# Tracked pipe inspection crawler

**Who and why**
- Crews who inspect sewers, penstocks and process pipes need to see the whole wall without sending a person in.
- They often add a client's probe to a run.
- We plan 40 crawlers a year.

**Where it works**
- On flat floors and in round pipes from 500 mm bore up. Each track must bear on the wall across its full width. The bore is known before each run.
- In gritty water, IP68, to 50 m deep.

**Size and mass**
- 50 kg or less, for two people to lift.
- 380 mm wide or less at every setting.
- 800 mm long or less in the stance used to launch it.

**Driving and carrying**
- At least 8 m/min.
- Pulls 200 N of tether drag on a level floor.
- Carries 91 kg of equipment on its body.
- A dead crawler is hauled out by its tether with 1080 N.

**Seeing**
- Camera axis adjustable during a run, from 240 mm or lower to 400 mm or higher above a flat floor. The view stays level as it moves.
- The camera turns without end about the pipe's axis, and tilts at least 120° to each side of straight ahead.
- A second view to the rear, for backing out.
- With the power off, the camera can be lowered by hand.

**Must fit**
- The existing tether: one supply pair at 400 V DC and 500 W, which also has to carry the data, plus an earth core and a strain member.
- Tether connector with an M20x1.5 bulkhead thread. The strain member hooks on an M8 eye bolt to DIN 580.
- One spare underwater outlet, and threaded mounting points for probes.

**Service**
- A worn track belt is changed without opening any sealed space.

## Design

## What the pipe and the payload ask

I budget 45 kg for the crawler. With 91 kg on it, each track presses on a flat floor with 136 × 9.81 / 2 = 667 N. A track weighs about 13 kg, so about 540 N passes between the chassis and each track.

For traction I allow a rolling resistance of a tenth of the weight. Each track then needs 100 N for the tether and 67 N for itself.

At 50 m the water presses with 0.5 MPa on every cover, and on every shaft seal.

## Choices that set the layout

| Question | Chosen | Rejected, and why |
|---|---|---|
| How a track meets a round wall | Four-bar linkage, set by hand and clamped | Fixed flat tracks ride on the outer edges of their cleats. A single hinge at the arm's end would see 540 N × 55 mm = 30 N m on the flat; the linkage sees 7 N m |
| Who sets the angle | The crew, before launch | Two more sealed actuators, for a bore that is known beforehand |
| Where the track motor sits | Inside the belt loop | In the chassis, its drive would have to cross pivots that move the track |
| How the camera rises | Parallelogram of four links | A single boom tips the camera by 73.5° over the stroke. A sliding mast drags its seals through grit |
| What holds the lift | Self-locking screw | A gearmotor at the pivot needs a brake |
| Endless turning | Slip ring on the pan axis | A wound cable needs an end stop |

## Tracks that splay to the wall

Arms run from a central pivot to each track, and one strut a side steers the track as the arms drop. On the flat, the linkage's instant centre is 13 mm from the track's middle, so the weight hardly turns it.

At the full 42° the contact line is 136 mm off centre. That suits a radius of 136 / sin 42° = 203 mm, a bore of about 410 mm. A pin then meets the rear arm.

A 500 mm pipe needs about 34°, where the load tries to turn the track with about 20 N m. Two clamped M8 pivots hold about 42 N m (10 kN each, friction 0.15, 7 mm radius, two faces).

## Drive inside the belt

The belt has 57 teeth of 15.875 mm, and the 16-tooth sprocket moves it 254 mm a turn. The axles are 325 mm apart.

- **Need:** 167 N × 40.4 mm = 6.7 N m at the sprocket.
- **Rating:** 11 N m, or 272 N a track.
- **Reduction:** 63:1 planetary, 2:1 bevel and 2:1 spur, 252:1 in all. At 85% efficiency after the gearhead, 11 N m asks 3.2 N m of a gearmotor sold for 4.5.
- **Speed:** 142 rpm / 4 × 254 mm = 9.0 m/min.

A clutch on the bevel wheel slips at 17 N m at the sprocket. Two gripping tracks therefore resist a haul with about 840 N, and 133 N of rolling resistance comes on top: 973 N in all. That is only a tenth under the tether's 1080 N, before gear losses and the clutch's scatter, so its slip must be set by test.

Four springs load the idler. Each gives 11.8 N/mm × 8.6 mm = 101 N, so about 400 N together. Guide pins stop the idler after 1.9 mm, so the belt cannot climb out of its teeth.

## Raising and aiming the camera

The links are 304 mm long and swing from 12.7° to 86.2°. The camera and lamps, about 4.8 kg, need 4.8 × 9.81 × 0.304 × cos 12.7° = 14 N m when folded. Links and actuator add about 5.

The screw pulls on an effective arm of 83 mm there, so it needs 19 / 0.083 = 230 N. Through a Tr10x2 screw at 25% efficiency and the 44:24 gears, that is about 0.16 N m from a 0.5 N m motor. A hand crank turns the same screw.

The pan drive gives 1.25 N m and the tilt drive 0.55 N m. I estimate seal drag at 50 m as 0.2 N m for pan and 0.12 N m for the two tilt seals together. Pan runs on two 6005 bearings, tilt on two 6801.

## Keeping water out

Shafts that meet water run in 16 bar lip seals on hardened, ground lands. The hand crank's stem has an O-ring. On the tracks an excluder stands before each seal, with grease between. Most covers seal by O-rings.

The highest stress I find in a flat cover is in the gear cover's 3 mm roof: 1.24 × 0.5 × (27.8/3)² = 53 MPa. Its 1.3 mm over the idler pin's end, and the fork covers' thinnest 1.5 mm, still have to be worked out.

## Materials and processes at 40 a year

Moulds and castings don't repay their tools at this volume, except for the belt, which has no other way.

| Pieces | Material | Process | What it asks of the shape |
|---|---|---|---|
| Track body, plates, covers | Brass C360 | Milled | Flat faces, cutter radii in pockets. Its weight sits at the ground, where it gives grip |
| Sprocket, idler | Phosphor bronze | Turned, milled | Tooth gaps open to both sides |
| Drive shaft, idler axle | Stainless 316 | Turned, milled | Shoulders |
| Lift links, struts | Stainless 316 | Milled | Flat bars |
| Seal sleeves, trunnions | Stainless 420 | Turned, hardened, ground | Plain lands, lead-in cones on the sleeves |
| Spur gears of the tracks | 42CrMo4 | Hobbed | Run-out for the hob |
| Chassis, housings, camera | Aluminium 6061-T6 | Milled, turned | Bores and faces reached from few sides |
| Wear strips | HDPE | Milled | Flat strip |
| Belt | NBR on aramid cord | Moulded on a toothed mandrel | Outer segments form the cleats |

Motors, bevel gears, the lead screw, bearings, seals, optics and connectors are bought.

## Power and leads

A 600 W converter under the ribbed lid turns 400 V into 48 V. A multiplexer puts both cameras' video and the control bus on the supply pair. When the powered crawler is hauled back, its motors feed the rail; a 15 ohm resistor takes 53² / 15 = 187 W.

Jumpers leave four pods on the rear housing; those for the camera, lamps and probe follow the links. The lift motor's 6 mm lead hangs in an open bow. I estimate its tightest bend at about 25 mm, against the 21 mm I allow.

## Building and servicing it

1. Close each track's motor cavity, fit gears and cover, and leak-test through the port. Belt, idler and inner nose follow.
2. Bolt up the chassis and hang the links and actuator.
3. Build the camera from its nose. The pan bearings go on while the fork is bare, and both tilt arms before the tilt drive, so that press force can bypass the balls.
4. Pin the cradle with camera and lamps to the links, fit the rear housing, then hang the tracks and plug in the jumpers.

For a new belt the track comes off its bracket, then the inner nose and idler come out. The slack belt lifts over the inner plate, and every seal round the motor stays shut.

## Against the brief

| Target | Verdict |
|---|---|
| 50 kg | Not shown: 45 kg is a budget, without the load's carrier. The pieces' masses have to be added up, and the whole weighed |
| 380 mm wide | Met: 340 level, about 351 at 15° of splay |
| 800 mm long at launch | Met: about 716 with the lift raised |
| 500 mm bore and up | Angle met, down to a bore of about 410. A flat cleat bridges the curve by 25.4² / 500 = 1.3 mm, which its rubber must take up to bear across the full width: to be tested |
| 8 m/min | Met: 9.0 |
| 200 N tether drag | Drive met: 544 N at the belts, against 334 N needed. Grip needs a friction of 0.45 unladen, and more under water: to be tested |
| 91 kg payload | Missed: the load stands on the chassis lid, and the folded actuator passes about 1.5 mm above it. Loaded, the lift therefore has to stay raised, and the camera can't come down to 240 mm. Before release the crawler needs a carrier that holds the load clear of the lift's sweep and its weight between the axles, within the 5 kg left, 380 mm of width and a 500 mm pipe. Its place and its fixing to the chassis have to be worked out; the model doesn't have this carrier yet. Room for 91 kg there to be checked, holding of the clamped pivots to be tested |
| 1080 N haul | Tail-beam screws met: the lower ones see about 620 N each, and an M5 of stainless class 50 yields at 14.2 mm² × 210 MPa = 3.0 kN. The clutches' slip: to be tested. The track arms, bent sideways at their 5 mm half-laps: stress to be worked out, then tested |
| Camera 240 to 400 mm, level | Met unladen: 211 to 447. Missed with a load on the lid |
| Endless pan, 120° tilt | Met: 142.5° to each side |
| Rear view, hand lowering | Met: rear camera; crank, as long as the lid is clear |
| 400 V, 500 W | Met: peaks add to about 380 W at the tether. Data over the existing pair: to be tested |
| Tether connector and eye | Met: M20x1.5 and M8; the earth core has a stud in the rear cap |
| Outlet and mounting points | Met: capped socket on the left front link, four M4 holes in each cradle rail |
| Belt change | Met: about 880 mm round inside, the belt clears the 780 mm round inner plate and body |
| IP68, 50 m | To be tested |

Weak spots, and what each still needs:

- Each side has one strut, at the rear. The front arm's share, about 270 N × 70 mm = 19 N m, rests on the clamped central pivot. If that slips in the test, a front strut has to be added.
- Folded, the camera leads the tracks and the crawler is about 920 mm long, so it must be launched with the lift raised.
- At full splay the cleats pass the lift with only about 3 mm to spare. Tolerances must be added up; if they use it up, the stop pin has to act sooner.
- The lift motor's lead brushes other leads as the lift rises. It needs a chafe sleeve, which isn't in the model yet.
- The lift's screw, nut and guide rod run open in gritty water. A bellows, or a wear limit for the nut, must be settled before release.

design.py (build123d, millimetres) builds the pieces and their assembly, and ends with product, the parts list, where each made piece names the folder of its shop programs. Its other words: bodies: what moves as one, the first standing still; joins: how the copies of a body hold; joints: a tree, each at 0 in the pose drawn; stops: copies that meet at the end of a range; loops: pins that close a linkage; couples: gears, screws, belts and cables; rolls: how it runs on the floor; springs: their two ends; cables: drawn only; order: each copy with the way it comes from, and how far; show: about six seconds of the product at work; along: threaded on before the wire is fixed; carries: the load of its use; yearly: how many are made in a year; spec: the ratings, loads, sizes and flows of such a product; drives: what moves each axis; tools: tool points with their payload. Part 1 of 5:

FILE: design.py
"""X across, y rearward, z up; millimetres."""

import math

from build123d import *


X, Y, Z = Vector(1, 0, 0), Vector(0, 1, 0), Vector(0, 0, 1)
SIDES = (1, -1)

# ---- Screws and seals
PITCH = {2: 0.4, 2.5: 0.45, 3: 0.5, 4: 0.7, 5: 0.8, 6: 1, 8: 1.25, 10: 1, 20: 1.5}  # M10 and M20 are the connectors' fine threads
TAP_DRILL = {2: 1.6, 2.5: 2.05, 3: 2.5, 4: 3.3, 5: 4.2, 6: 5, 8: 6.8, 10: 9, 20: 18.5}
CLEAR = {2: 2.4, 2.5: 2.9, 3: 3.4, 4: 4.5, 5: 5.5, 6: 6.6, 8: 8.4}
CAP_HEAD = {2: 3.8, 2.5: 4.5, 3: 5.5, 4: 7, 5: 8.5, 6: 10}  # ISO 4762
COUNTERBORE = {2: 4.3, 2.5: 5.2, 3: 6.2, 4: 7.6, 5: 9.5, 6: 11}
BUTTON_HEAD = {3: 5.7, 4: 7.6, 5: 9.5, 6: 10.5, 8: 14}  # ISO 7380
SUNK_HEAD = 2.24  # ISO 10642, in diameters
KEY_SIZE = {2: 1.5, 2.5: 2, 3: 2.5, 4: 3, 5: 4, 6: 5, 8: 6}
CORD, GROOVE_W, GROOVE_H = 1.5, 2.1, 1.15  # static O-rings, squeezed 23%
MOTOR_RING, WINDOW_RING, LAMP_RING = 25, 40, 44  # O-ring bores; each lies against an inner wall, which takes the water's pressure
LEAD = 0.5  # lead-in chamfer
BEARINGS = {"688": (8, 16, 5, 10.6), "6001": (12, 28, 8, 17.1), "6201": (12, 32, 10, 18.4), "6801": (12, 21, 5, 14.9), "6901": (12, 24, 6, 15.8), "6005": (25, 47, 12, 32)}  # bore, outside, width, inner ring; stainless and sealed
SEALS = {10: (18, 6), 16: (24, 6), 17: (30, 7), 30: (52, 7)}  # pressure lip seals by their shafts: outside, width; each runs on a hardened land, and has a shoulder on its dry side
PLUG_RING, PLUG_SEAT = (4, 1), (6.5, 0.75)  # the O-ring under a test plug's head: bore, cord; its recess: diameter, depth
JOURNAL_R, SLIP_JOURNAL_R, PINION_JOURNAL_R = 6.003, 5.995, 6.0055  # 12 k5, 12 g5 and 12 m5; the bearings' housings are N7
BOARD_T, HEADER_H, STANDOFFS = 1.6, 8, {6: 5, 25: 8, 35: 8}  # stand-offs by their height: length of thread
PLUG_LENGTH = {"Long plug": 42, "Short plug": 12, "Lamp plug": 62, "Camera plug": 92, "Angled plug": 18, "In-line plug": 48, "Probe plug": 60}

# ---- Track module: origin on its centre plane at axle height, +x outward. It is the same above and below, and is turned over for the other side.
TRACK_X, AXLE_Z = 125, 50
TOOTH_PITCH, WHEEL_TEETH, BELT_TEETH = 15.875, 16, 57
CORD_R = WHEEL_TEETH * TOOTH_PITCH / math.tau
WHEELBASE = (BELT_TEETH - WHEEL_TEETH) / 2 * TOOTH_PITCH
DRIVE_Y = 181
IDLER_Y = DRIVE_Y - WHEELBASE
WHEEL_R, WHEEL_W, WHEEL_RECESS_R, HUB_HALF = 39.5, 46, 31, 9
MUD_GROOVE, IDLER_HOLES = (10, 6.5), (49, 6, 12)  # width and depth; circle, count and diameter
SPROCKET_BORE, SPROCKET_KEY, IDLER_BEARING_X = 18, (6, 16), (4.5, 12.5)
LAND_D, SLEEVE_L, SLEEVE_CONE, EXCLUDER_W = 17, 13, (1.05, 2.3), 3  # the cone is DIN 3760's: radial, long
BELT_W, BELT_R, TOOTH_R = 50.8, 44, 3
BELT_CORD_D, BELT_CORD_W = 0.8, 47
CLEATS, CLEAT_TOP, CLEAT_FOOT, CLEAT_Y = 29, 16.5, 20, -126
BODY_HALF, BODY_H, BODY_Y = 26, 33.5, (-108, 150)
CAVITY_Y, CAVITY_H, CAVITY_FLOOR = (-91, 131), 23, 22.5
PLATE_X, PLATE_R, PLATE_CHAMFER, PLATE_NOSE_Y = 38, 41, 6, -140
NOSE_SEAM_Y = -87  # the inner plate's nose comes off along the hatch's front edge, so that a new belt can go on
TONGUE_Y, TONGUE_H, TONGUE_T = -97.5, 35, 6  # the inner plate's end, under the nose
WINDOW_Y, WINDOW_H = (-158, -102), 12
BLOCK_Y, BLOCK_LIP, AXLE_SQUARE = (-9, 9), 3, 8
SPRING_Z, SPRING_D, SPRING_WIRE, GUIDE_PIN_L, GUIDE_PIN_SEAT = 4.8, 9, 1.6, 35, 3.5
SPRING_COILS, SPRING_FREE = 12, 42  # four springs hold the idler with 400 N, more than twice a track's grip
IDLER_GIVE = WINDOW_Y[1] - IDLER_Y - BLOCK_Y[1] - GUIDE_PIN_L + GUIDE_PIN_SEAT  # until the guide pins stop it; the belt can then rise by 1.2 of its teeth's 3
PLATE_SCREW_Z = 29
OUTER_SCREWS = [(y, s * PLATE_SCREW_Z) for y in (-101.5, 71.5, 122) for s in SIDES]
INNER_SCREWS = [(y, s * PLATE_SCREW_Z) for y in (-30, 20, 71.5, 122) for s in SIDES]
NOSE_SCREWS = OUTER_SCREWS[:2]
TONGUE_SCREWS = [(-92.2, s * PLATE_SCREW_Z) for s in SIDES]
BODY_DOWELS = [(-62, PLATE_SCREW_Z), (90, -PLATE_SCREW_Z)]
BRACKET_SCREWS, BAR_SCREW_Y = [(y, s * 18) for y in (36, 160) for s in SIDES], -42
STRIP_T, STRIP_Y, STRIP_SCREWS = 2.9, (-106, 148), (-80, 105)
COVER_X, COVER_R, COVER_CHAMFER, COVER_RAMP, COVER_NOTCH_Y = 45, 35, 3.5, (76, 94), (141, 156)
COVER_SPIGOT_L, COVER_SPIGOT_WALL = 4.5, 1.6
PLUG_SUNK, PLUG_BOSS_R, PLUG_BOSS_X, SHAFT_END = 2.3, 6, 38.5, 37.5  # the test plug's boss stands in a recess of the drive gear
COVER_SCREWS = [(y, s * 28) for y in (100, 144) for s in SIDES]
HATCH_Y, HATCH_H, HATCH_T = (NOSE_SEAM_Y, -47), 24, 3
HATCH_SCREWS = [(y, s * 19) for y in (HATCH_Y[0] + 5, HATCH_Y[1] - 5) for s in SIDES]
SPUR_M, SPUR_TEETH, GEAR_X = 1.5, (17, 24, 34), (32.5, 41.5)
IDLE_GEAR_Y = DRIVE_Y - SPUR_M * (SPUR_TEETH[1] + SPUR_TEETH[2]) / 2
CROSS_Y = IDLE_GEAR_Y - SPUR_M * (SPUR_TEETH[0] + SPUR_TEETH[1]) / 2
GEAR_ROOMS = [(CROSS_Y, 15.2), (IDLE_GEAR_Y, 20.3), (DRIVE_Y, 27.8)]
DRIVE_HEX, DRIVE_BEARING_X = 10, (22, 30)  # the hexagon is measured across its flats
BEVEL_M, BEVEL_TEETH, BEVEL_FACE = 1.25, (17, 34), 7
PINION_BACK, PINION_SHIM, PINION_SHANK = 23, 0.3, 13.5  # its mounting distance, from the apex to its shoulder, is set by the shim
CROSS_BEARING_X, CROSS_FLAT, CLUTCH_SPRING = (25, 31), 5.3, (12.2, 23, 1.25, 0.15)  # bore, outside, thickness, cone as set
IDLER_PIN_D, IDLER_PIN_X = 10, (27.5, 43.5)
MOUNT_Y, GEARHEAD_PCD, GEARHEAD_GRIP = (68, CROSS_Y - PINION_BACK - PINION_SHIM), 35, 8
MOUNT_SCREWS, MOUNT_DOWELS = [(72, s * 17) for s in SIDES], [(79.5, s * 19) for s in SIDES]
PINION_BEARING_Y = {"6801": 70, "6901": MOUNT_Y[1] - BEARINGS["6901"][2]}
DRIVER_X, DRIVER_Y, DRIVER_SIZE, DRIVER_HOLES = -30.5, -8, (72, 36), (32, 14.5)
TRACK_SOCKET_Y = 91
DRIVER_HEADERS = {"supply": (29, 0), "motor": (-29, 0)}

# ---- Track linkage, as (x, z) on the left side
ARM_PIVOT, TRACK_PIVOT, STRUT_TOP, STRUT_FOOT = (0, 63), (70, 60), (75, 113), (114, 55)
ARM_T, FRONT_ARM_Y, REAR_ARM_Y = 10, 45, 204
HINGE_BLOCK_L, HINGE_SCREW = 26, 10
BRACKET_X, BRACKET_T, BRACKET_BAR, BRACKET_LUG_R = TRACK_X - PLATE_X, 6, (75, 77, 92), 6.5
EAR_Y, STRUT_T, STRUT_W = 233, 8, 18
EAR_SCREWS = [(81, 74), (81, 87)]
TRACK_TILT, ARM_SWING = 42, 36  # the arms go down as the track tilts; at the end the cleats run 3 clear of the lift
STOP_PIN, STOP_PIN_AT, STOP_PIN_SEAT, STOP_BOSS = (6, 20), (210, 86), 9.1, (205, 70)  # it meets the rear arm there; the boss begins at this y and z
CONNECTOR_Y, CONNECTOR_Z, CONNECTOR_W, CONNECTOR_L, CONNECTOR_SCREW = 140, 86, 15, (24, 50), (6, -11)

# ---- Chassis
FRONT_PLATE_Y, REAR_PLATE_Y = (37, 45), (214, 224)
RAIL_X, RAIL_Z = (45, 58), (93, 146)
END_SCREWS = [(s * sum(RAIL_X) / 2, z) for s in SIDES for z in (105.5, 138.5)]
RAIL_SCREWS = [(y, 122) for y in (105, 135, 165)]
CASE_Y, CASE_Z, CASE_WALL, CASE_FLOOR, CASE_LID_T = (62, 214), (86, 186), 12, 98, 8
CASE_LID_SCREWS = [(s * 40, y) for s in SIDES for y in (67, 97, 153, 209)]
PORT_Z, PORT_D, PORT_CAP_D, PORT_PCD = 129, 56, 84, 72
CASE_SOCKET = (0, 118)
BEAM_X, BEAM_SCREW_Z, BEAM_FOOT_Y, BEAM_H = (27, 37), (100, 135), (324, 376), 22

# ---- Lift, as (y, z); on a link, s runs along it and off stands square to it, rearward
FRONT_PIVOT, REAR_PIVOT, ANCHOR = (84, 104), (194, 129), (249, 159)
LINK_L, LINK_W, LINK_X, LIFT_ANGLE, LIFT_RANGE = 304, 22, (60, 72), 52.7, (12.7, 86.2)  # the range runs from stop to stop
CLIP_HOLE_S = (38, 63, 103, 206, 244)
LINK_HUB_R, LINK_HUB_T, GUARD_S, GUARD_T = 13, 16, 222, 15
ROD_S, ROD_D = (172, 189), 10
CHEEK_S, CHEEK_X, CHEEK_TIE = (185, 250), (47, 60), (24, 172)
SCREW_X, SCREW_OFF, SCREW_LEAD, GUIDE_OFF = -6, 88, 2, 102
PINION_BORE = (4.04, 1.52)  # on the 22 mm gearmotors' flatted shafts
LIFT_TEETH = (24, 44)  # module 1
MOTOR_X = SCREW_X + sum(LIFT_TEETH) / 2
FOOT_S, BOX_S, GEAR_CASE_S, LIFT_LID_T, GASKET_T = (-30, -22), (-22, 88), (100, 122), 5, 0.8
BOX_X, BOX_OFF, BRIDGE_OFF = (12, 46), (71, 105), (47, 69)
BRIDGE_SCREWS, BRIDGE_DOWELS = [(52, 105), (64, 117)], [(52, 117), (64, 105)]
BOX_LUG_X, BOX_LUG_OFF, BOX_LUG_END = (17, 31), (66, 110), 115  # screws on both sides of the seal, a dowel between each two
BOX_COVER_SCREWS = [(o, s) for o in (74.5, 101.5) for s in (-12, 27, 66)]
PURGE_S = 47
FOOT_SCREWS = [(x, o) for x in (16.5, 41) for o in (75.5, 100.5)]
DRAG_L, DRAG_W, DRAG_T, CARRIAGE_HALF, CARRIAGE_S = 70, 12, 4, 11, (-23, 5)
NUT_D, NUT_L, NUT_FLANGE, NUT_FLANGE_T, NUT_SCREW = 14, 12, 21, 4, 7
STOP_S, THRUST_S, SCREW_END_D, GUIDE_SEAT = 94, (103, 113), 7, 5
RETAINER_D, RETAINER_T, RETAINER_PCD = 46, 2, 39
LIMIT_S, GROMMET_S, LIMIT_OFF, LIMIT_WAY_OFF, MAGNET_S = (-8, 70), (10, 20), 100, 96.5, -15
CRANK_S, CRANK_THROW, CRANK_ANGLE = (172, 184), 16, 50
STEM_SEAL_S = 126.5

# ---- Cradle and lamps
REACH = (-LINK_L * math.cos(math.radians(LIFT_ANGLE)), LINK_L * math.sin(math.radians(LIFT_ANGLE)))
FRONT_TOP = (FRONT_PIVOT[0] + REACH[0], FRONT_PIVOT[1] + REACH[1])
REAR_TOP = (REAR_PIVOT[0] + REACH[0], REAR_PIVOT[1] + REACH[1])
CRADLE_X, CRADLE_Y, CRADLE_Z = (47, 58), (-114, 21), (352, 389)
CRADLE_HOLES, CRADLE_TIE_HOLE = (-94, -74.5, -25.5, -6), (-33, 373)
SADDLE_Y, SADDLE_SCREWS = (-90, -70), [(-85, 360), (-75, 360)]
BACK_PLATE_Y, BACK_SCREW_Z, BACK_PCD = (-8, 0), (359, 378), 58
LAMP_X, LAMP_Y, LAMP_Z = 93, -191, 376
LAMP_BEZEL_D, LAMP_BEZEL_L, LAMP_THREAD, LAMP_D, LAMP_L = 56, 22, 49, 35, 99
LAMP_SCREW_Y, LAMP_FOOT_T, LAMP_RING_T = (-9, 21), 5, 3
LAMP_WEB_T, LAMP_BACK_SCREWS = 10, (12, 6)
LAMP_BOARD_D, LED_PCD = 40, 26

# ---- Camera: origin where pan and tilt cross, +y along the barrel
CAMERA_Y, CAMERA_Z, PAN_POSE, TILT_POSE = -229, 386, 4, 7
HEAD_R, HEAD_HALF, HEAD_FACE, HEAD_SPLIT, HEAD_EDGE_R = 56, 27, -50, 16, 2.5
HEAD_LAMPS, HEAD_LAMP_D, HEAD_LAMP_H, HEAD_LAMP_Y = [(sx * 15, sz * 41) for sx in SIDES for sz in SIDES], 12.5, 5, -10
HEAD_LAMP_MOUTH = (15, 26)  # diameter and depth; it leaves no feather edge where a pocket runs out of the ball
HEAD_SCREWS, HEAD_FLANGE = [(sx * 15, sz * 35) for sx in SIDES for sz in SIDES], 8  # from behind
HEAD_DOWELS = [(0, 42), (0, -42)]
HEAD_ROOM, HEAD_ROOM_Y = (39, 54), (-37, 28)
BEZEL_THREAD, WINDOW_D, HOOD_R = 48, 44, 19
BEZEL_NOTCHES, BEZEL_NOTCH_R, BEZEL_NOTCH_W = range(30, 360, 60), (18.5, 21.5), 2  # for a peg spanner; as deep as wide
CARRIER_SCREWS, ZOOM_SCREWS = [(s * 9, s * 23.5) for s in SIDES], [(s * 10, -s * 12) for s in SIDES]
FORK_R, FORK_Y, FORK_X, FORK_H, FORK_DOME_R = 42, (40, 91), (27.5, 36.5), 28, 47.5
FORK_SCREWS = [(y, s * 21.5) for y in (65, 77) for s in SIDES]
FORK_COVER_SCREWS = [(-22, 0)] + [(y, s * 22) for y in (-2, 28, 56, 86) for s in SIDES]
FORK_SLOPE, FORK_SLOPE_Y, FORK_PLUG = 30, 84, (16, -15)  # the plugs: across, and down the slope
FORK_DOWELS = [(71, s * 21.5) for s in SIDES]
TILT_MOTOR_Y, TILT_PITCH, TILT_TEETH, TRUNNION_FLAT = 71.8, 3, (14, 28), 5.4  # a belt of 69 teeth
TILT_BEARING_X, TRUNNION_END, TRUNNION_SPIGOT = 30.7, 41.5, 13
SEAL_BOSS_D, SEAL_BOSS_H = 28, 3  # the arm's boss for its lip seal stands in a recess of the head
TILT_PLATE_T, TILT_PLATE_R, TILT_PLATE_SCREWS, TILT_TAKE_UP = 2.5, 9.5, (50, 57.5), 1
TILT_RANGE, TILT_STOP_R = 142.5, 17.2  # to each side
BARREL_R, BARREL_BORE, BARREL_Y = 43, 76, (104, BACK_PLATE_Y[0] - CAMERA_Y - 5)
BARREL_NECK, BARREL_NECK_L, BARREL_CAP_PCD = 70, 10, 78
PAN_BEARING_Y, PAN_HUB_R, PAN_MAGNET_Y, PAN_SENSOR_Z = (99, 124), 27.5, (147, 151), 14
SPINDLE_BORE, SPINDLE_NOSE_D, DOG_D, DOG_FLATS, DOG_FLOAT = 10.5, 16, 12, 10, 0.4
PAN_M, PAN_TEETH, PAN_GEAR_Y = 0.8, (17, 45), (136, 142, 148)
PAN_MOTOR_Z = -PAN_M * sum(PAN_TEETH) / 2
PAN_PLATE_Y, PAN_POSTS, PAN_WIRE_Z = 152, [(32, a) for a in (90, 200, 340)], 22.5
CAMERA_BOARD_D, CAMERA_BOARD_H = 72, 25
CAMERA_HEADERS = {"supply": (0, -24), "pan": (17, 20), "head": (-27.5, -5.5), "sensor": (23.5, 17)}

# ---- Rear housing: origin on its axis
HOUSING_Z, HOUSING_Y, HOUSING_AF, HOUSING_BORE = 135, (311, 479), 140, 118
LID_W, LID_T, LID_GROOVES, LID_NOTCH_Y, HATCHWAY = 84, 9, (16, 22, 28), 37, (60, 126)
HOUSING_MID = sum(HOUSING_Y) / 2
LID_SCREWS = [(s * 37, HOUSING_MID + d) for s in SIDES for d in (-70, 0, 70)] + [(s * 25, HOUSING_MID + d) for s in SIDES for d in (-77, 77)]
CONVERTER, CONVERTER_HOLES = (56, 117, 13), (25, 53)  # full brick
FRONT_CAP_THREAD, CAP_D, CAP_PCD = 122, 138, 129
POD_ANGLES, POD_Y, POD_HALF, POD_FLARE, POD_H, POD_FLANGE = (60, 120, -60, -120), (372, 479), 30, 39, 38, 5
POD_STAGGER = 3.5  # the screws of two pods pass each other under the housing's corner
POD_SCREWS = [(s * 34.5, y + s * POD_STAGGER) for s in SIDES for y in (334, 366, 432)]
POD_PORTS = [(s * 14, z) for z in (11.5, 29) for s in SIDES]
POD_TAIL_Y, POD_RECESS = 439, ((392, 434), (8, 25))
POD_WAY_Y, POD_ROOF = 430, 3.5
TRAY_Z, TRAY_T, TRAY_W, TRAY_L, TRAY_NOTCH = -18, 6, 100, 140, (11, 30)
MAIN_BOARD_Y, MAIN_BOARD, MAIN_BOARD_H = 374, (96, 76), 35
INPUT_BOARD_Y, INPUT_BOARD, INPUT_BOARD_H = 440, (76, 50), 6
TETHER_Z, REAR_CAMERA_Z, EYE_Z, TEST_PORT = 4, 38, -40, (44, 6)
REAR_CAMERA_THREAD, REAR_CAMERA_FLAT, REAR_CAMERA_RING, CAMERA_NUT = 18, 9, 23, (24, 4)  # the flat on its M20x1
FRONT_CAP_FLOOR, BRAKE_RESISTOR, BRAKE_SCREW_X, BRAKE_FOOT_T = 6, (38, 25, 12), 15, 2  # SOT-227
INPUT_HEADERS = {"tether": (2, 16), "converter": (-12, -17.5), "modem": (24, -13)}
MAIN_HEADERS = {"left track": (19, 32), "inclinometer": (2, 32), "right track": (-19, 32), "lift": (13, 14), "camera": (-18, 14), "left lamp": (22, -2), "right lamp": (11, -2), "probe": (-1, -2),
                "modem": (17, -32), "supply": (0, -31), "rear camera": (-18, -32), "brake": (-14, 4)}  # all under the hatchway


# ================================================================ Features
def at(point, way=Z, across=None):
    """A place whose z points along way."""
    return Location(Plane(tuple(point), x_dir=across, z_dir=way))


def polar(r, degrees):
    return r * math.cos(math.radians(degrees)), r * math.sin(math.radians(degrees))


def on_x(x, points):
    return [(x, y, z) for y, z in points]


def on_y(y, points):
    return [(x, y, z) for x, z in points]


def on_z(z, points):
    return [(x, y, z) for x, y in points]


def circle_of(pcd, count, first=45):
    return [polar(pcd / 2, first + 360 * k / count) for k in range(count)]


def corners(a, b, u=0, v=0):
    return [(u + i * a, v + j * b) for i in SIDES for j in SIDES]


def other_half(profile):
    """The rest of a turned profile that is the same on both sides of z = 0."""
    return [(r, -z, *corner) for r, z, *corner in reversed(profile)]


def outline(points):
    """A sketch through the points; a third number rounds that corner, or chamfers it if negative."""
    with BuildSketch() as sketch:
        Polygon(*[p[:2] for p in points], align=None)
        for p in points:
            if len(p) > 2:
                corner = sketch.vertices().sort_by_distance((*p[:2], 0))[0]
                fillet(corner, p[2]) if p[2] > 0 else chamfer(corner, -p[2])
    face = sketch.sketch.face()
    return face if face.normal_at().Z > 0 else -face


def rounded(u, v, r=0):
    """A rectangle from u[0] to u[1] and v[0] to v[1]."""
    return outline([(a, b, r) if r else (a, b) for a, b in ((u[0], v[0]), (u[1], v[0]), (u[1], v[1]), (u[0], v[1]))])


def wrapped(circles):
    """The outline of a band laid anticlockwise round circles (u, v, r)."""
    ends = []
    for (u0, v0, r0), (u1, v1, r1) in zip(circles, circles[1:] + circles[:1]):
        out = math.degrees(math.atan2(v1 - v0, u1 - u0) - math.acos((r0 - r1) / math.hypot(u1 - u0, v1 - v0)))
        ends.append((out, Vector(u0, v0) + Vector(polar(r0, out)), Vector(u1, v1) + Vector(polar(r1, out))))
    with BuildSketch() as sketch:
        with BuildLine():
            for k, (u, v, r) in enumerate(circles):
                before, after = ends[k - 1], ends[k]
                ThreePointArc(before[2], Vector(u, v) + Vector(polar(r, before[0] + (after[0] - before[0]) % 360 / 2)), after[1])
                Line(after[1], after[2])
        make_face()
    return sketch.sketch.face()


def disc(u, v, r):
    return Face(Wire.make_circle(r, Plane((u, v, 0))))


def blended(faces, r):
    """Outlines run together, with the cutter's radius in their inside corners."""
    whole = faces[0].fuse(*faces[1:]).face()
    hollow = [v for v in whole.vertices() if sum(whole.is_inside(Vector(v) + Vector(polar(0.2, a))) for a in range(5, 360, 20)) > 9]
    return whole.fillet_2d(r, hollow)


def slab(face, axis, span, mode=Mode.ADD):
    """Extrudes an outline from span[0] to span[1] along x (drawn as y, z), y (drawn as x, z) or z."""
    plane = Plane.YZ.offset(span[0]) if axis is X else Plane.XZ.offset(-span[0]) if axis is Y else Plane.XY.offset(span[0])
    return extrude(plane * face, span[1] - span[0], dir=axis, mode=mode)


def cut(face, axis, span):
    slab(face, axis, span, Mode.SUBTRACT)


def turn(points, axis=Z, mode=Mode.ADD):
    """Revolves a profile of (radius, length) about z or y."""
    face = points if isinstance(points, Face) else outline(points)
    revolve((Plane.XZ if axis is Z else Plane.XY) * face, Axis.Z if axis is Z else Axis.Y, mode=mode)


def sink(points, way, profile):
    """Holes of a profile of (diameter, depth), at points of a face that looks along way."""
    tool = Solid.revolve(Plane.XZ * Face(Wire.make_polygon([(0, -profile[0][1]), *[(d / 2, -z) for d, z in profile], (0, -profile[-1][1])])), 360, Axis.Z)
    add([tool.moved(at(p, way)) for p in points], mode=Mode.SUBTRACT)


def drill(points, way, d, depth):
    sink(points, way, [(d, 0), (d, depth)])


def seat(points, way, d, depth, lead=LEAD):
    sink(points, way, [(d + 2 * lead, 0), (d, lead), (d, depth)])


def tap(points, way, m, depth):
    """Blind tapped holes, drilled two pitches deeper than their thread."""
    sink(points, way, [(m, 0), (m, depth), (TAP_DRILL[m], depth), (TAP_DRILL[m], depth + 2 * PITCH[m])])


def counterbore(points, way, m, depth, sunk=None):
    sunk = sunk or m + 0.2
    sink(points, way, [(COUNTERBORE[m], 0), (COUNTERBORE[m], sunk), (CLEAR[m], sunk), (CLEAR[m], depth)])


def countersink(points, way, m, depth):
    head = SUNK_HEAD * m
    sink(points, way, [(head, 0), (CLEAR[m], (head - CLEAR[m]) / 2), (CLEAR[m], depth)])


def plug_port(point, way, depth, sunk=0):
    """An M4 port for the leak test. The plug's head seats on metal, over an O-ring."""
    d, deep = PLUG_SEAT
    head = [(BUTTON_HEAD[4] + 0.4, 0), (BUTTON_HEAD[4] + 0.4, sunk)] if sunk else []
    sink([point], way, [*head, (d, sunk), (d, sunk + deep), (4, sunk + deep), (4, depth)])


def core(m, pitch=1):
    """The radius of the bore in which an inside thread runs out."""
    return m / 2 - 0.55 * pitch


def grown(face, by):
    return Face(face.outer_wire().offset_2d(by))


def groove(line, axis, span):
    """An O-ring's groove along the edge of a face."""
    cut(grown(line, GROOVE_W / 2).cut(grown(line, -GROOVE_W / 2)).face(), axis, span)


def round_groove(u, v, bore, axis, span):
    groove(disc(u, v, (bore + GROOVE_W) / 2), axis, span)


def flank(module, teeth, backlash=0.1):
    """Three points of an involute flank, root to tip, as (radius, radians from the tooth's middle); then the root radius."""
    pitch = module * teeth / 2
    base, root = pitch * math.cos(math.radians(20)), pitch - 1.25 * module
    involute = lambda r: math.tan(a := math.acos(min(base / r, 1))) - a
    half = lambda r: (math.pi * module - backlash) / (4 * pitch) + involute(pitch) - involute(r)
    return [(r, half(r)) for r in (max(base, root + 0.1), pitch + 0.1 * module, pitch + module)], root


def toothed(teeth, points, root):
    """A wheel's outline with a tooth on +x."""
    edges = []
    for k in range(teeth):
        spot = lambda r, a, k=k: Vector(polar(r, math.degrees(a) + 360 * k / teeth))
        rising, falling = [spot(r, -a) for r, a in points], [spot(r, a) for r, a in reversed(points)]
        foot = points[0][1]
        edges += [Edge.make_line(spot(root, -foot), rising[0]), Edge.make_three_point_arc(*rising), Edge.make_line(rising[2], falling[0]),
                  Edge.make_three_point_arc(*falling), Edge.make_line(falling[2], spot(root, foot)), Edge.make_line(spot(root, foot), spot(root, -foot, k + 1))]
    return Face(Wire(edges))


def spur(module, teeth):
    return toothed(teeth, *flank(module, teeth))


def keyway(d, width, span):
    """DIN 6885 keyway in a hub, toward +x."""
    cut(rounded((0, keyway_top(d, width)), (-width / 2, width / 2)), Z, span)


def d_bore(d, flat):
    """A bore with a flat toward +x, so far from its axis."""
    return (disc(0, 0, d / 2) & rounded((-d, flat), (-d, d))).face()


def keyway_top(d, width):
    return d / 2 + 0.45 * width + 0.1


def keyseat(d, width, middle, length):
    """DIN 6885 keyseat in a shaft, toward +x."""
    cut(wrapped([(0, middle + s * (length - width) / 2, width / 2) for s in SIDES]), X, (d / 2 - 0.6 * width, d))


# ================================================================ Standard parts
def hexagon(across):
    return outline([polar(across / math.sqrt(3), 60 * k) for k in range(6)])


def make_screw(kind, m, length):
    tip = [(0, -length), (0.4 * m, -length), (m / 2, 0.1 * m - length)]
    key = KEY_SIZE[m] if kind == "ISO4762" else KEY_SIZE[m] * 0.8
    with BuildPart() as p:
        if kind == "ISO4762":
            turn([*tip, (m / 2, 0), (CAP_HEAD[m] / 2, 0), (CAP_HEAD[m] / 2, m, -0.09 * m), (0, m)])
            top = m
        elif kind == "ISO7380":
            top, r = 0.55 * m, BUTTON_HEAD[m] / 2
            turn([*tip, (m / 2, 0), (r, 0), (r, 0.15 * top), (0.9 * r, 0.4 * top), (0.68 * r, 0.75 * top), (0.42 * r, top), (0, top)])
        elif kind == "ISO10642":
            turn([*tip, (m / 2, (1 - SUNK_HEAD) * m / 2), (SUNK_HEAD * m / 2, 0), (0, 0)])
            top = 0
        elif kind == "ISO4026":
            turn([*tip, (m / 2, 0), (0, 0)])
            top, key = 0, m / 2
        else:
            turn([*tip, (m / 2, 0), (0, 0)])
            slab(hexagon(13), Z, (0, 5.3))
            return p.part
        cut(hexagon(key), Z, (top - min(0.42 * m, 0.4 * length), top))
    return p.part


def make_ring(bore, outside, width):
    """Washers, bushes, lip seals, coil springs and windows."""
    with BuildPart() as p:
        turn([(bore / 2, 0), (outside / 2, 0), (outside / 2, width), (bore / 2, width)])
    return p.part


def make_bearing_ring(size, inner):
    bore, outside, width, step = BEARINGS[size]
    with BuildPart() as p:
        if inner:
            turn([(bore / 2, 0), (step / 2, 0), (step / 2, width), (bore / 2, width)])
        else:
            gap, race = step / 2 + 0.05, outside / 2 - (step - bore) / 2
            turn([(gap, 0.3), (race, 0.3), (race, 0), (outside / 2, 0), (outside / 2, width), (race, width), (race, width - 0.3), (gap, width - 0.3)])
    return p.part


def make_dowel(d, length):
    with BuildPart() as p:
        turn([(0, 0), (d / 2, 0, -0.4), (d / 2, length, -0.4), (0, length)])
    return p.part


def make_o_ring(bore, cord=CORD):
    with BuildPart() as p:
        Torus((bore + cord) / 2, cord / 2)
    return p.part


def make_laid_o_ring(line):
    """An O-ring as it lies in a groove that isn't round."""
    path = line.outer_wire()
    with BuildPart() as p:
        sweep(Face(Wire.make_circle(CORD / 2, Plane(path @ 0, z_dir=path % 0))), path)
    return p.part


def make_key(width, length):
    with BuildPart() as p:
        slab(wrapped([(0, s * (length - width) / 2, width / 2) for s in SIDES]), X, (0, width))
    return p.part


def make_lock_nut(m, across, height, top):
    """ISO 10511, with a nylon insert."""
    with BuildPart() as p:
        slab(hexagon(across), Z, (0, height))
        turn([(0, height), (0.47 * across, height), (0.4 * across, top), (0, top)])
        drill([(0, 0, top)], Z, m, top)
    return p.part


def make_standoff(height, thread):
    """M3, male and female."""
    with BuildPart() as p:
        slab(hexagon(5.5), Z, (0, height))
        turn([(0, -thread), (1.5, -thread, -0.3), (1.5, 0), (0, 0)])
        drill([(0, 0, height)], Z, 3, thread)
    return p.part


def make_shoulder_screw(d, length, m, thread, head, head_h):
    with BuildPart() as p:
        turn([(0, -length - thread), (m / 2, -length - thread, -0.5), (m / 2, -length), (d / 2 - 0.02, -length), (d / 2 - 0.02, 0), (head / 2, 0), (head / 2, head_h, -0.4), (0, head_h)])
        cut(hexagon(d / 2), Z, (head_h - 3, head_h))
    return p.part


def make_socket(m=10, thread=9, across=13, nose=10):
    """A keyed bulkhead socket. Its hexagon bears on z = 0."""
    with BuildPart() as p:
        turn([(0, -thread), (m / 2, -thread, -0.5), (m / 2, 0), (nose / 2, 0), (nose / 2, 12, -0.5), (0, 12)])
        slab(hexagon(across), Z, (0, 4))
        drill([(0, 0, 12)], Z, nose - 4, 6)
        slab(rounded((nose / 2 - 2.8, nose / 2 - 1), (-0.6, 0.6)), Z, (6, 12))
    return p.part


def make_plug(d, length, step=0):
    """A moulded plug whose locking sleeve screws on the socket's nose."""
    with BuildPart() as p:
        waist = [(d / 2, step - 0.5), (d / 2 - 0.5, step), (d / 2, step + 0.5)] if step else []
        turn([(5, 4), (d / 2, 4, -0.6), *waist, (d / 2, 4 + length, d / 6), (0, 4 + length), (0, 12.5), (5, 12.5)])
    return p.part


def make_gearmotor(d, length, pilot, pcd, m, count, motor_d=None, head=0):
    """The case, behind its face at z = 0."""
    r = (motor_d or d) / 2
    with BuildPart() as p:
        back = [(r, -head), (d / 2, -head)] if motor_d else []
        turn([(0, -length), (r, -length, -1), *back, (d / 2, 0), (pilot / 2, 0), (pilot / 2, 1), (0, 1)])
        drill(on_z(0, circle_of(pcd, count, 45 if count == 4 else 90)), Z, m, 2 * m + 1)
        drill([(0, 0, 1)], Z, pilot / 2 + 0.1, 9)
    return p.part


def make_motor_shaft(d, length, pilot, flat=0):
    with BuildPart() as p:
        turn([(0, -7.9), (pilot / 4, -7.9), (pilot / 4, 1.1), *([(d / 2, 1.1)] if d != pilot / 2 else []), (d / 2, length, -0.3), (0, length)])
        if flat:
            cut(rounded((d / 2 - flat, d), (-d, d)), Z, (2, length))
    return p.part


def make_block(a, b, c, holes=(), d=3.4):
    """A cased module that stands on z = 0."""
    with BuildPart() as p:
        slab(rounded((-a / 2, a / 2), (-b / 2, b / 2), min(a, b) / 20), Z, (0, c))
        if holes:
            drill(on_z(c, holes), Z, d, c)
    return p.part


def board(face, holes, d=3.2):
    slab(face, Z, (0, BOARD_T))
    drill(on_z(BOARD_T, holes), Z, d, BOARD_T)


# ================================================================ Track module
CAVITY_SEAL = rounded((CAVITY_Y[0] - 2, CAVITY_Y[1] + 2), (-CAVITY_H - 2, CAVITY_H + 2), 10.5)
SHAFT_SEAL = rounded((MOUNT_Y[0] - 4, CROSS_Y + 17), (-CAVITY_H - 1.5, CAVITY_H + 1.5), 6)
COVER_SPIGOT = wrapped([(y, 0, r + COVER_SPIGOT_WALL) for y, r in GEAR_ROOMS[::2]])
COVER_SEAL = grown(COVER_SPIGOT, GROOVE_H / 2)
HATCH_SEAL = rounded((HATCH_Y[0] + 3.5, HATCH_Y[1] - 3.5), (-14.5, 14.5), 7)


def make_track_body():
    with BuildPart() as p:
        slab(rounded(BODY_Y, (-BODY_H, BODY_H)), X, (-BODY_HALF, BODY_HALF))
        for y in (IDLER_Y + IDLER_GIVE, DRIVE_Y):
            cut(disc(y, 0, WHEEL_R + 1.5), X, (-BODY_HALF, BODY_HALF))
        cut(rounded(CAVITY_Y, (-CAVITY_H, CAVITY_H), 8.5), X, (-BODY_HALF, CAVITY_FLOOR))
        groove(CAVITY_SEAL, X, (-BODY_HALF, GROOVE_H - BODY_HALF))
        groove(SHAFT_SEAL, X, (BODY_HALF - GROOVE_H, BODY_HALF))
        sink([(BODY_HALF, CROSS_Y, 0)], X, [(24.2, 0), (24.2, 1.1), (20, 1.1), (20, BODY_HALF - CAVITY_FLOOR)])
        countersink(on_x(BODY_HALF, MOUNT_SCREWS), X, 4, BODY_HALF - CAVITY_FLOOR)
        drill(on_x(BODY_HALF, MOUNT_DOWELS), X, 4.02, BODY_HALF - CAVITY_FLOOR)
        for s, screws in ((1, OUTER_SCREWS), (-1, NOSE_SCREWS + TONGUE_SCREWS + INNER_SCREWS)):
            tap(on_x(s * BODY_HALF, screws), s * X, 4, 10)
            seat(on_x(s * BODY_HALF, BODY_DOWELS), s * X, 3.98, 6, 0.3)
            tap([(0, y, s * BODY_H) for y in STRIP_SCREWS], s * Z, 3, 6.5)
    return p.part


def side_plate(s, screws):
    """What both side plates share: the chamfered outline, the tensioner's window and the carrier's seat."""
    inside, outside = s * BODY_HALF, s * PLATE_X
    plate = slab(wrapped([(PLATE_NOSE_Y, 0, PLATE_R), (DRIVE_Y, 0, PLATE_R)]), X, (inside, outside))
    chamfer(plate.faces().sort_by(Axis.X)[-1 if s > 0 else 0].edges(), PLATE_CHAMFER)
    cut(rounded(WINDOW_Y, (-WINDOW_H, WINDOW_H), 3.1), X, (inside, outside))
    cut(rounded((WINDOW_Y[0] - 1, IDLER_Y + 24), (-WINDOW_H - BLOCK_LIP - 0.5, WINDOW_H + BLOCK_LIP + 0.5), 3.5), X, (inside, inside + s * BLOCK_LIP))
    counterbore(on_x(outside, screws), s * X, 4, PLATE_X - BODY_HALF)
    seat(on_x(inside, BODY_DOWELS), -s * X, 4.02, 5, 0.3)
    seat([(inside, DRIVE_Y, 0)], -s * X, 34, 4)
    tap(on_x(outside, [(y, k * 20) for y in (-142, -101.5, 71.5 if s > 0 else -30) for k in SIDES]), s * X, 3, 5)  # accessory mounts
    tap(on_x(outside, [(BAR_SCREW_Y, k * PLATE_SCREW_Z) for k in SIDES]), s * X, 5, 7.5)
    nose = PLATE_NOSE_Y - PLATE_R
    sink([(s * (BODY_HALF + PLATE_X) / 2, nose, 0)], -Y, [(8, 0), (8, 10), (5, 10.9), (5, WINDOW_Y[0] - nose)])


def make_outer_plate():
    with BuildPart() as p:
        side_plate(1, OUTER_SCREWS)
        cut(grown(COVER_SPIGOT, 0.05), X, (GEAR_X[0] - 0.5, PLATE_X))
        cut(grown(COVER_SPIGOT, GROOVE_H), X, (PLATE_X - GROOVE_W, PLATE_X))
        seat([(BODY_HALF, CROSS_Y, 0)], -X, 23.98, CROSS_BEARING_X[1] - BODY_HALF)
        drill([(GEAR_X[0], CROSS_Y, 0)], X, 20, 3)
        seat([(GEAR_X[0] - 0.5, IDLE_GEAR_Y, 0)], X, IDLER_PIN_D - 0.03, GEAR_X[0] - 0.5 - IDLER_PIN_X[0], 0.3)
        drill([(GEAR_X[0], DRIVE_Y, 0)], X, 23, 3)
        tap(on_x(PLATE_X, COVER_SCREWS), X, 3, 7)
        tap(on_x(PLATE_X, [(59.5, s * 28) for s in SIDES]), X, 3, 5)
    return p.part


def tongue(play=0):
    half = [(NOSE_SEAM_Y + 1, PLATE_R), (NOSE_SEAM_Y, PLATE_R), (NOSE_SEAM_Y, TONGUE_H + play, 3.2), (TONGUE_Y - play, TONGUE_H + play, 4)]
    return outline(half + other_half(half))


def hatch_outline(play=0):
    half = [(HATCH_Y[1] - play, HATCH_H - play, 5 - play), (HATCH_Y[0] + play, HATCH_H - play)]
    return outline(half + other_half(half))


def make_inner_nose():
    """Carries the inner tensioner, outside every seal. With it off and the idler drawn out, the slack belt lifts over the inner plate."""
    with BuildPart() as p:
        side_plate(-1, NOSE_SCREWS)
        cut(rounded((NOSE_SEAM_Y, DRIVE_Y + PLATE_R), (-PLATE_R, PLATE_R)), X, (-PLATE_X, -BODY_HALF))
        cut(tongue(0.05), X, (-BODY_HALF - TONGUE_T - 0.1, -BODY_HALF))
    return p.part


def make_inner_plate():
    """The motor cavity's lid. It stays on when the belt is changed."""
    with BuildPart() as p:
        side_plate(-1, INNER_SCREWS)
        cut(rounded((PLATE_NOSE_Y - PLATE_R, NOSE_SEAM_Y), (-PLATE_R, PLATE_R)), X, (-PLATE_X, -BODY_HALF))
        slab(tongue(), X, (-BODY_HALF - TONGUE_T, -BODY_HALF))
        countersink(on_x(-BODY_HALF - TONGUE_T, TONGUE_SCREWS), -X, 4, TONGUE_T)
        drill([(-BODY_HALF, DRIVE_Y, 0)], X, 23, 6)
        seat([(-BODY_HALF, CROSS_Y, 0)], X, 15.99, 5)
        drill([(-BODY_HALF, CROSS_Y, 0)], X, 12.5, 6)
        drill([(-PLATE_X, TRACK_SOCKET_Y, 0)], -X, 10, PLATE_X - BODY_HALF)
        tap(on_x(-PLATE_X, BRACKET_SCREWS), -X, 6, 7.5)
        cut(hatch_outline(), X, (-PLATE_X, HATCH_T - PLATE_X))
        cut(grown(HATCH_SEAL, -2.5), X, (-PLATE_X, -BODY_HALF))
        tap(on_x(HATCH_T - PLATE_X, HATCH_SCREWS), -X, 3, 6)
        tap(on_x(DRIVER_X, corners(*DRIVER_HOLES, DRIVER_Y)), X, 3, 4.8)
        for more, half in ((2, 20), (22, 9)):  # the board, then its plugs
            reach = DRIVER_SIZE[0] / 2 + more
            cut(rounded((DRIVER_Y - reach, DRIVER_Y + reach), (-half, half), 4), X, (DRIVER_X, -BODY_HALF))
    return p.part


def make_hatch():
    with BuildPart() as p:
        slab(hatch_outline(0.2), X, (-PLATE_X, HATCH_T - PLATE_X))
        groove(HATCH_SEAL, X, (HATCH_T - PLATE_X - GROOVE_H, HATCH_T - PLATE_X))
        countersink(on_x(-PLATE_X, HATCH_SCREWS), -X, 3, HATCH_T)
    return p.part

def make_gear_cover():
    """Its spigot squeezes the O-ring sideways, so the seal asks nothing of the screws. The gears under it are packed with grease."""
    with BuildPart() as p:
        slab(outline([(COVER_RAMP[0], -COVER_R), (DRIVE_Y, -COVER_R), (DRIVE_Y, COVER_R), (COVER_RAMP[0], COVER_R)]), X, (PLATE_X, COVER_X))
        slab(disc(DRIVE_Y, 0, COVER_R), X, (PLATE_X, COVER_X))
        chamfer([e for e in p.faces().sort_by(Axis.X)[-1].edges() if e.center().Y > COVER_RAMP[1]], COVER_CHAMFER)
        cut(outline([(PLATE_X + 0.6, COVER_RAMP[0]), (COVER_X, COVER_RAMP[1]), (COVER_X, COVER_RAMP[0])]), Z, (-COVER_R, COVER_R))
        slab(COVER_SPIGOT, X, (PLATE_X - COVER_SPIGOT_L, PLATE_X))
        chamfer(p.faces().sort_by(Axis.X)[0].edges(), 0.6)
        for y, r in GEAR_ROOMS:
            cut(disc(y, 0, r), X, (PLATE_X - COVER_SPIGOT_L, GEAR_X[1] + 0.5))
        for s in SIDES:
            cut(rounded(COVER_NOTCH_Y, (s * (COVER_R - 2.6), s * (COVER_R + 7)), 3.1), X, (PLATE_X + 2, COVER_X))  # for prying it off
        drill([(GEAR_X[1] + 0.5, IDLE_GEAR_Y, 0)], -X, IDLER_PIN_D + 0.03, IDLER_PIN_X[1] - GEAR_X[1] - 0.3)  # carries the idler pin's outer end
        counterbore(on_x(COVER_X, COVER_SCREWS), X, 3, COVER_X - PLATE_X)
        slab(disc(DRIVE_Y, 0, PLUG_BOSS_R), X, (PLUG_BOSS_X, GEAR_X[1] + 0.5))
        plug_port((COVER_X, DRIVE_Y, 0), X, COVER_X - PLUG_BOSS_X, PLUG_SUNK)
        drill(on_x(COVER_X, [(122, s * 28) for s in SIDES]), X, 3, COVER_X - PLATE_X)  # jacking holes
    return p.part


def belt_place(run):
    """The frame of the belt after so many millimetres of its cord from the idler's top, rearward: x along the belt, y outward from the line between the axles."""
    run, bend = run % (BELT_TEETH * TOOTH_PITCH), math.pi * CORD_R
    if run < WHEELBASE:
        y, angle = IDLER_Y + run, 0
    elif run < WHEELBASE + bend:
        y, angle = DRIVE_Y, (run - WHEELBASE) / CORD_R
    elif run < 2 * WHEELBASE + bend:
        y, angle = DRIVE_Y - (run - WHEELBASE - bend), math.pi
    else:
        y, angle = IDLER_Y, (run - 2 * WHEELBASE) / CORD_R
    return Location((y, 0, 0), -math.degrees(angle))


def spaced(count):
    """The places of the belt's cleats or teeth."""
    return [belt_place(CLEAT_Y - IDLER_Y + k * BELT_TEETH * TOOTH_PITCH / count) for k in range(count)]


def belt_loop(r):
    return wrapped([(IDLER_Y, 0, r), (DRIVE_Y, 0, r)])


def make_belt_cord():
    """Its ends are made fast on the mandrel, and cut off at the belt's edges."""
    r = BELT_CORD_D / 2
    with BuildPart() as p:
        slab(belt_loop(CORD_R + r).cut(belt_loop(CORD_R - r)).face(), X, (-BELT_CORD_W / 2, BELT_CORD_W / 2))
        slab(rounded((CLEAT_Y - r, CLEAT_Y + r), (CORD_R - r, CORD_R + r)), X, (-BELT_W / 2, BELT_W / 2))
    return p.part


def make_belt():
    """Built on a toothed mandrel: a thin sheet of rubber, the cord wound over it under tension, then the cover. Outer segments close on it and form the cleats."""
    cleat = outline([(-CLEAT_FOOT / 2, BELT_R - 1.5), (CLEAT_FOOT / 2, BELT_R - 1.5), (CLEAT_TOP / 2, AXLE_Z + 1), (-CLEAT_TOP / 2, AXLE_Z + 1)])
    tooth = (disc(0, WHEEL_R, TOOTH_R) & rounded((-TOOTH_R, TOOTH_R), (0, CORD_R))).face()
    with BuildSketch() as section:
        add(belt_loop(BELT_R))
        add(belt_loop(WHEEL_R), mode=Mode.SUBTRACT)
        add([cleat.moved(place) for place in spaced(CLEATS)])
        add([tooth.moved(place) for place in spaced(BELT_TEETH)])
        add(belt_loop(AXLE_Z), mode=Mode.INTERSECT)
    cord = make_belt_cord()
    with BuildPart() as p:
        slab(section.sketch.face(), X, (-BELT_W / 2, BELT_W / 2))
        add(cord, mode=Mode.SUBTRACT)
    return p.part


def toothed_wheel(bore):
    """The groove round its middle lets silt out from under the belt."""
    width, depth = MUD_GROOVE
    half = [*bore, (WHEEL_R, WHEEL_W / 2, -0.5), (WHEEL_R, width / 2), (WHEEL_R - depth, width / 2)]
    turn(half + other_half(half))
    for u, v in circle_of(2 * WHEEL_R, WHEEL_TEETH, 180):
        cut(disc(u, v, TOOTH_R + 0.3), Z, (-WHEEL_W / 2, WHEEL_W / 2))


def make_sprocket():
    with BuildPart() as p:
        toothed_wheel([(SPROCKET_BORE / 2, HUB_HALF, -LEAD), (WHEEL_RECESS_R, HUB_HALF), (WHEEL_RECESS_R, WHEEL_W / 2)])
        keyway(SPROCKET_BORE, SPROCKET_KEY[0], (-HUB_HALF, HUB_HALF))
    return p.part


def make_idler():
    """On each side a 6001 bearing behind a lip seal and an excluder."""
    (seal, width), (pcd, count, d), face = SEALS[LAND_D], IDLER_HOLES, WHEEL_W / 2
    floor = face - EXCLUDER_W - width
    with BuildPart() as p:
        toothed_wheel([(12, IDLER_BEARING_X[0]), (13.99, IDLER_BEARING_X[0]), (13.99, floor, -0.3), (seal / 2, floor), (seal / 2, face, -LEAD)])
        drill(on_z(face, circle_of(pcd, count, 0)), Z, d, WHEEL_W)
    return p.part


def make_seal_sleeve():
    """The land of a track's lip seal and excluder: hardened, ground, and bonded on its shaft, which seals its bore. The cone leads the lips on."""
    bore, r, (radial, long) = JOURNAL_R + 0.022, LAND_D / 2, SLEEVE_CONE
    with BuildPart() as p:
        turn([(bore, 0, -LEAD), (r, 0), (r, SLEEVE_L - long), (r - radial, SLEEVE_L), (bore, SLEEVE_L)])
    return p.part


def make_idler_axle():
    with BuildPart() as p:
        low, top = IDLER_BEARING_X
        half = [(7.5, low), (JOURNAL_R, low), (JOURNAL_R, top), (5.99, top + 1), (5.99, BODY_HALF, -0.4), (4.9, BODY_HALF), (4.9, PLATE_X, -LEAD), (0, PLATE_X)]
        turn(other_half(half) + half)
        for s in SIDES:
            cut(disc(0, 0, 8).cut(rounded((-AXLE_SQUARE / 2, AXLE_SQUARE / 2), (-AXLE_SQUARE / 2, AXLE_SQUARE / 2))).face(), Z, (s * BODY_HALF, s * PLATE_X))
    return p.part


def make_slide_block():
    """Its lip runs behind the side plate's window."""
    depth, hole = PLATE_X - BODY_HALF, AXLE_SQUARE / 2 + 0.05
    with BuildPart() as p:
        slab(rounded(BLOCK_Y, (0.1 - WINDOW_H, WINDOW_H - 0.1), 1), Z, (0, depth))
        slab(rounded(BLOCK_Y, (-WINDOW_H - BLOCK_LIP, WINDOW_H + BLOCK_LIP), 1), Z, (0, BLOCK_LIP - 0.1))
        cut(rounded((-hole, hole), (-hole, hole), 1.5), Z, (0, depth))
        seat([(BLOCK_Y[1], s * SPRING_Z, depth / 2) for s in SIDES], X, 4.98, GUIDE_PIN_SEAT, 0.3)
    return p.part


def make_tension_spring():
    return make_ring(SPRING_D - 2 * SPRING_WIRE, SPRING_D, WINDOW_Y[1] - IDLER_Y - BLOCK_Y[1])


def make_drive_shaft():
    """The sprocket is pressed on before the seal sleeves. The inner journal is a sliding fit."""
    r, end = SPROCKET_BORE / 2 + 0.015, DRIVE_BEARING_X[1]
    with BuildPart() as p:
        turn([(0, -end), (SLIP_JOURNAL_R, -end, -LEAD), (SLIP_JOURNAL_R, -HUB_HALF, 0.6), (r, -HUB_HALF, -LEAD), (r, HUB_HALF, -LEAD), (JOURNAL_R, HUB_HALF, 0.6), (JOURNAL_R, end - 0.5), (5.7, end),
              (5.7, SHAFT_END, -0.7), (0, SHAFT_END)])
        keyseat(SPROCKET_BORE, SPROCKET_KEY[0], 0, SPROCKET_KEY[1])
        cut(disc(0, 0, 8).cut(hexagon(DRIVE_HEX)).face(), Z, (end, SHAFT_END))
    return p.part


def make_bearing_carrier():
    """Lip seal and excluder go in from the water's side with grease between them, the 6001 bearing from the other, behind a wall; bonded and sealed into the side plate."""
    front, (seal, width), (low, top) = HUB_HALF + 0.5, SEALS[LAND_D], DRIVE_BEARING_X
    floor = front + EXCLUDER_W + width
    with BuildPart() as p:
        turn([(seal / 2, front, -LEAD), (19, front, -1), (19, BODY_HALF), (16.98, BODY_HALF), (16.98, top, -LEAD), (13.99, top, -LEAD), (13.99, low), (10, low), (10, floor), (seal / 2, floor)])
    return p.part


def make_cross_shaft():
    """Cut from quenched and tempered bar, as the spur gears are. The flat drives the clutch collars."""
    low, top = CROSS_BEARING_X
    with BuildPart() as p:
        turn([(0, -31), (3.995, -31, -LEAD), (3.995, 0.2 - BODY_HALF), (5, 0.2 - BODY_HALF), (5, -22), (6, -21), (6, low - 1), (JOURNAL_R, low), (JOURNAL_R, top), (7.5, top), (7.5, GEAR_X[0]), (0, GEAR_X[0])])
        cut(rounded((CROSS_FLAT, 7), (-7, 7)), Z, (-BODY_HALF, low))
        slab(spur(SPUR_M, SPUR_TEETH[0]), Z, GEAR_X)
    return p.part


def make_idler_gear():
    with BuildPart() as p:
        slab(spur(SPUR_M, SPUR_TEETH[1]), Z, GEAR_X)
        seat([(0, 0, GEAR_X[1])], Z, 13.97, GEAR_X[1] - GEAR_X[0])
    return p.part


def make_idler_pin():
    with BuildPart() as p:
        turn([(0, IDLER_PIN_X[0]), (IDLER_PIN_D / 2, IDLER_PIN_X[0], -0.3), (IDLER_PIN_D / 2, IDLER_PIN_X[1], -0.3), (0, IDLER_PIN_X[1])])
    return p.part


def make_drive_gear():
    with BuildPart() as p:
        slab(spur(SPUR_M, SPUR_TEETH[2]), Z, GEAR_X)
        slab(disc(0, 0, 8.5), Z, (DRIVE_BEARING_X[1], GEAR_X[0]))
        cut(disc(0, 0, PLUG_BOSS_R + 1.5), Z, (SHAFT_END, GEAR_X[1]))
        cut(hexagon(DRIVE_HEX + 0.04), Z, (DRIVE_BEARING_X[1], SHAFT_END))
    return p.part


def make_clutch_collar():
    """One on each side of the bevel wheel. Four disc springs pinch it with 4.5 kN, and it slips at 8.5 N m."""
    with BuildPart() as p:
        turn([(0, 0), (9.5, 0, -0.3), (9.5, 4), (7.75, 4), (7.75, 8), (0, 8)])
        cut(d_bore(12.05, CROSS_FLAT + 0.04), Z, (0, 8))
    return p.part


def make_disc_spring():
    bore, outside, thick, cone = CLUTCH_SPRING
    with BuildPart() as p:
        turn([(bore / 2, 0), (outside / 2, cone), (outside / 2, cone + thick), (bore / 2, thick)])
    return p.part
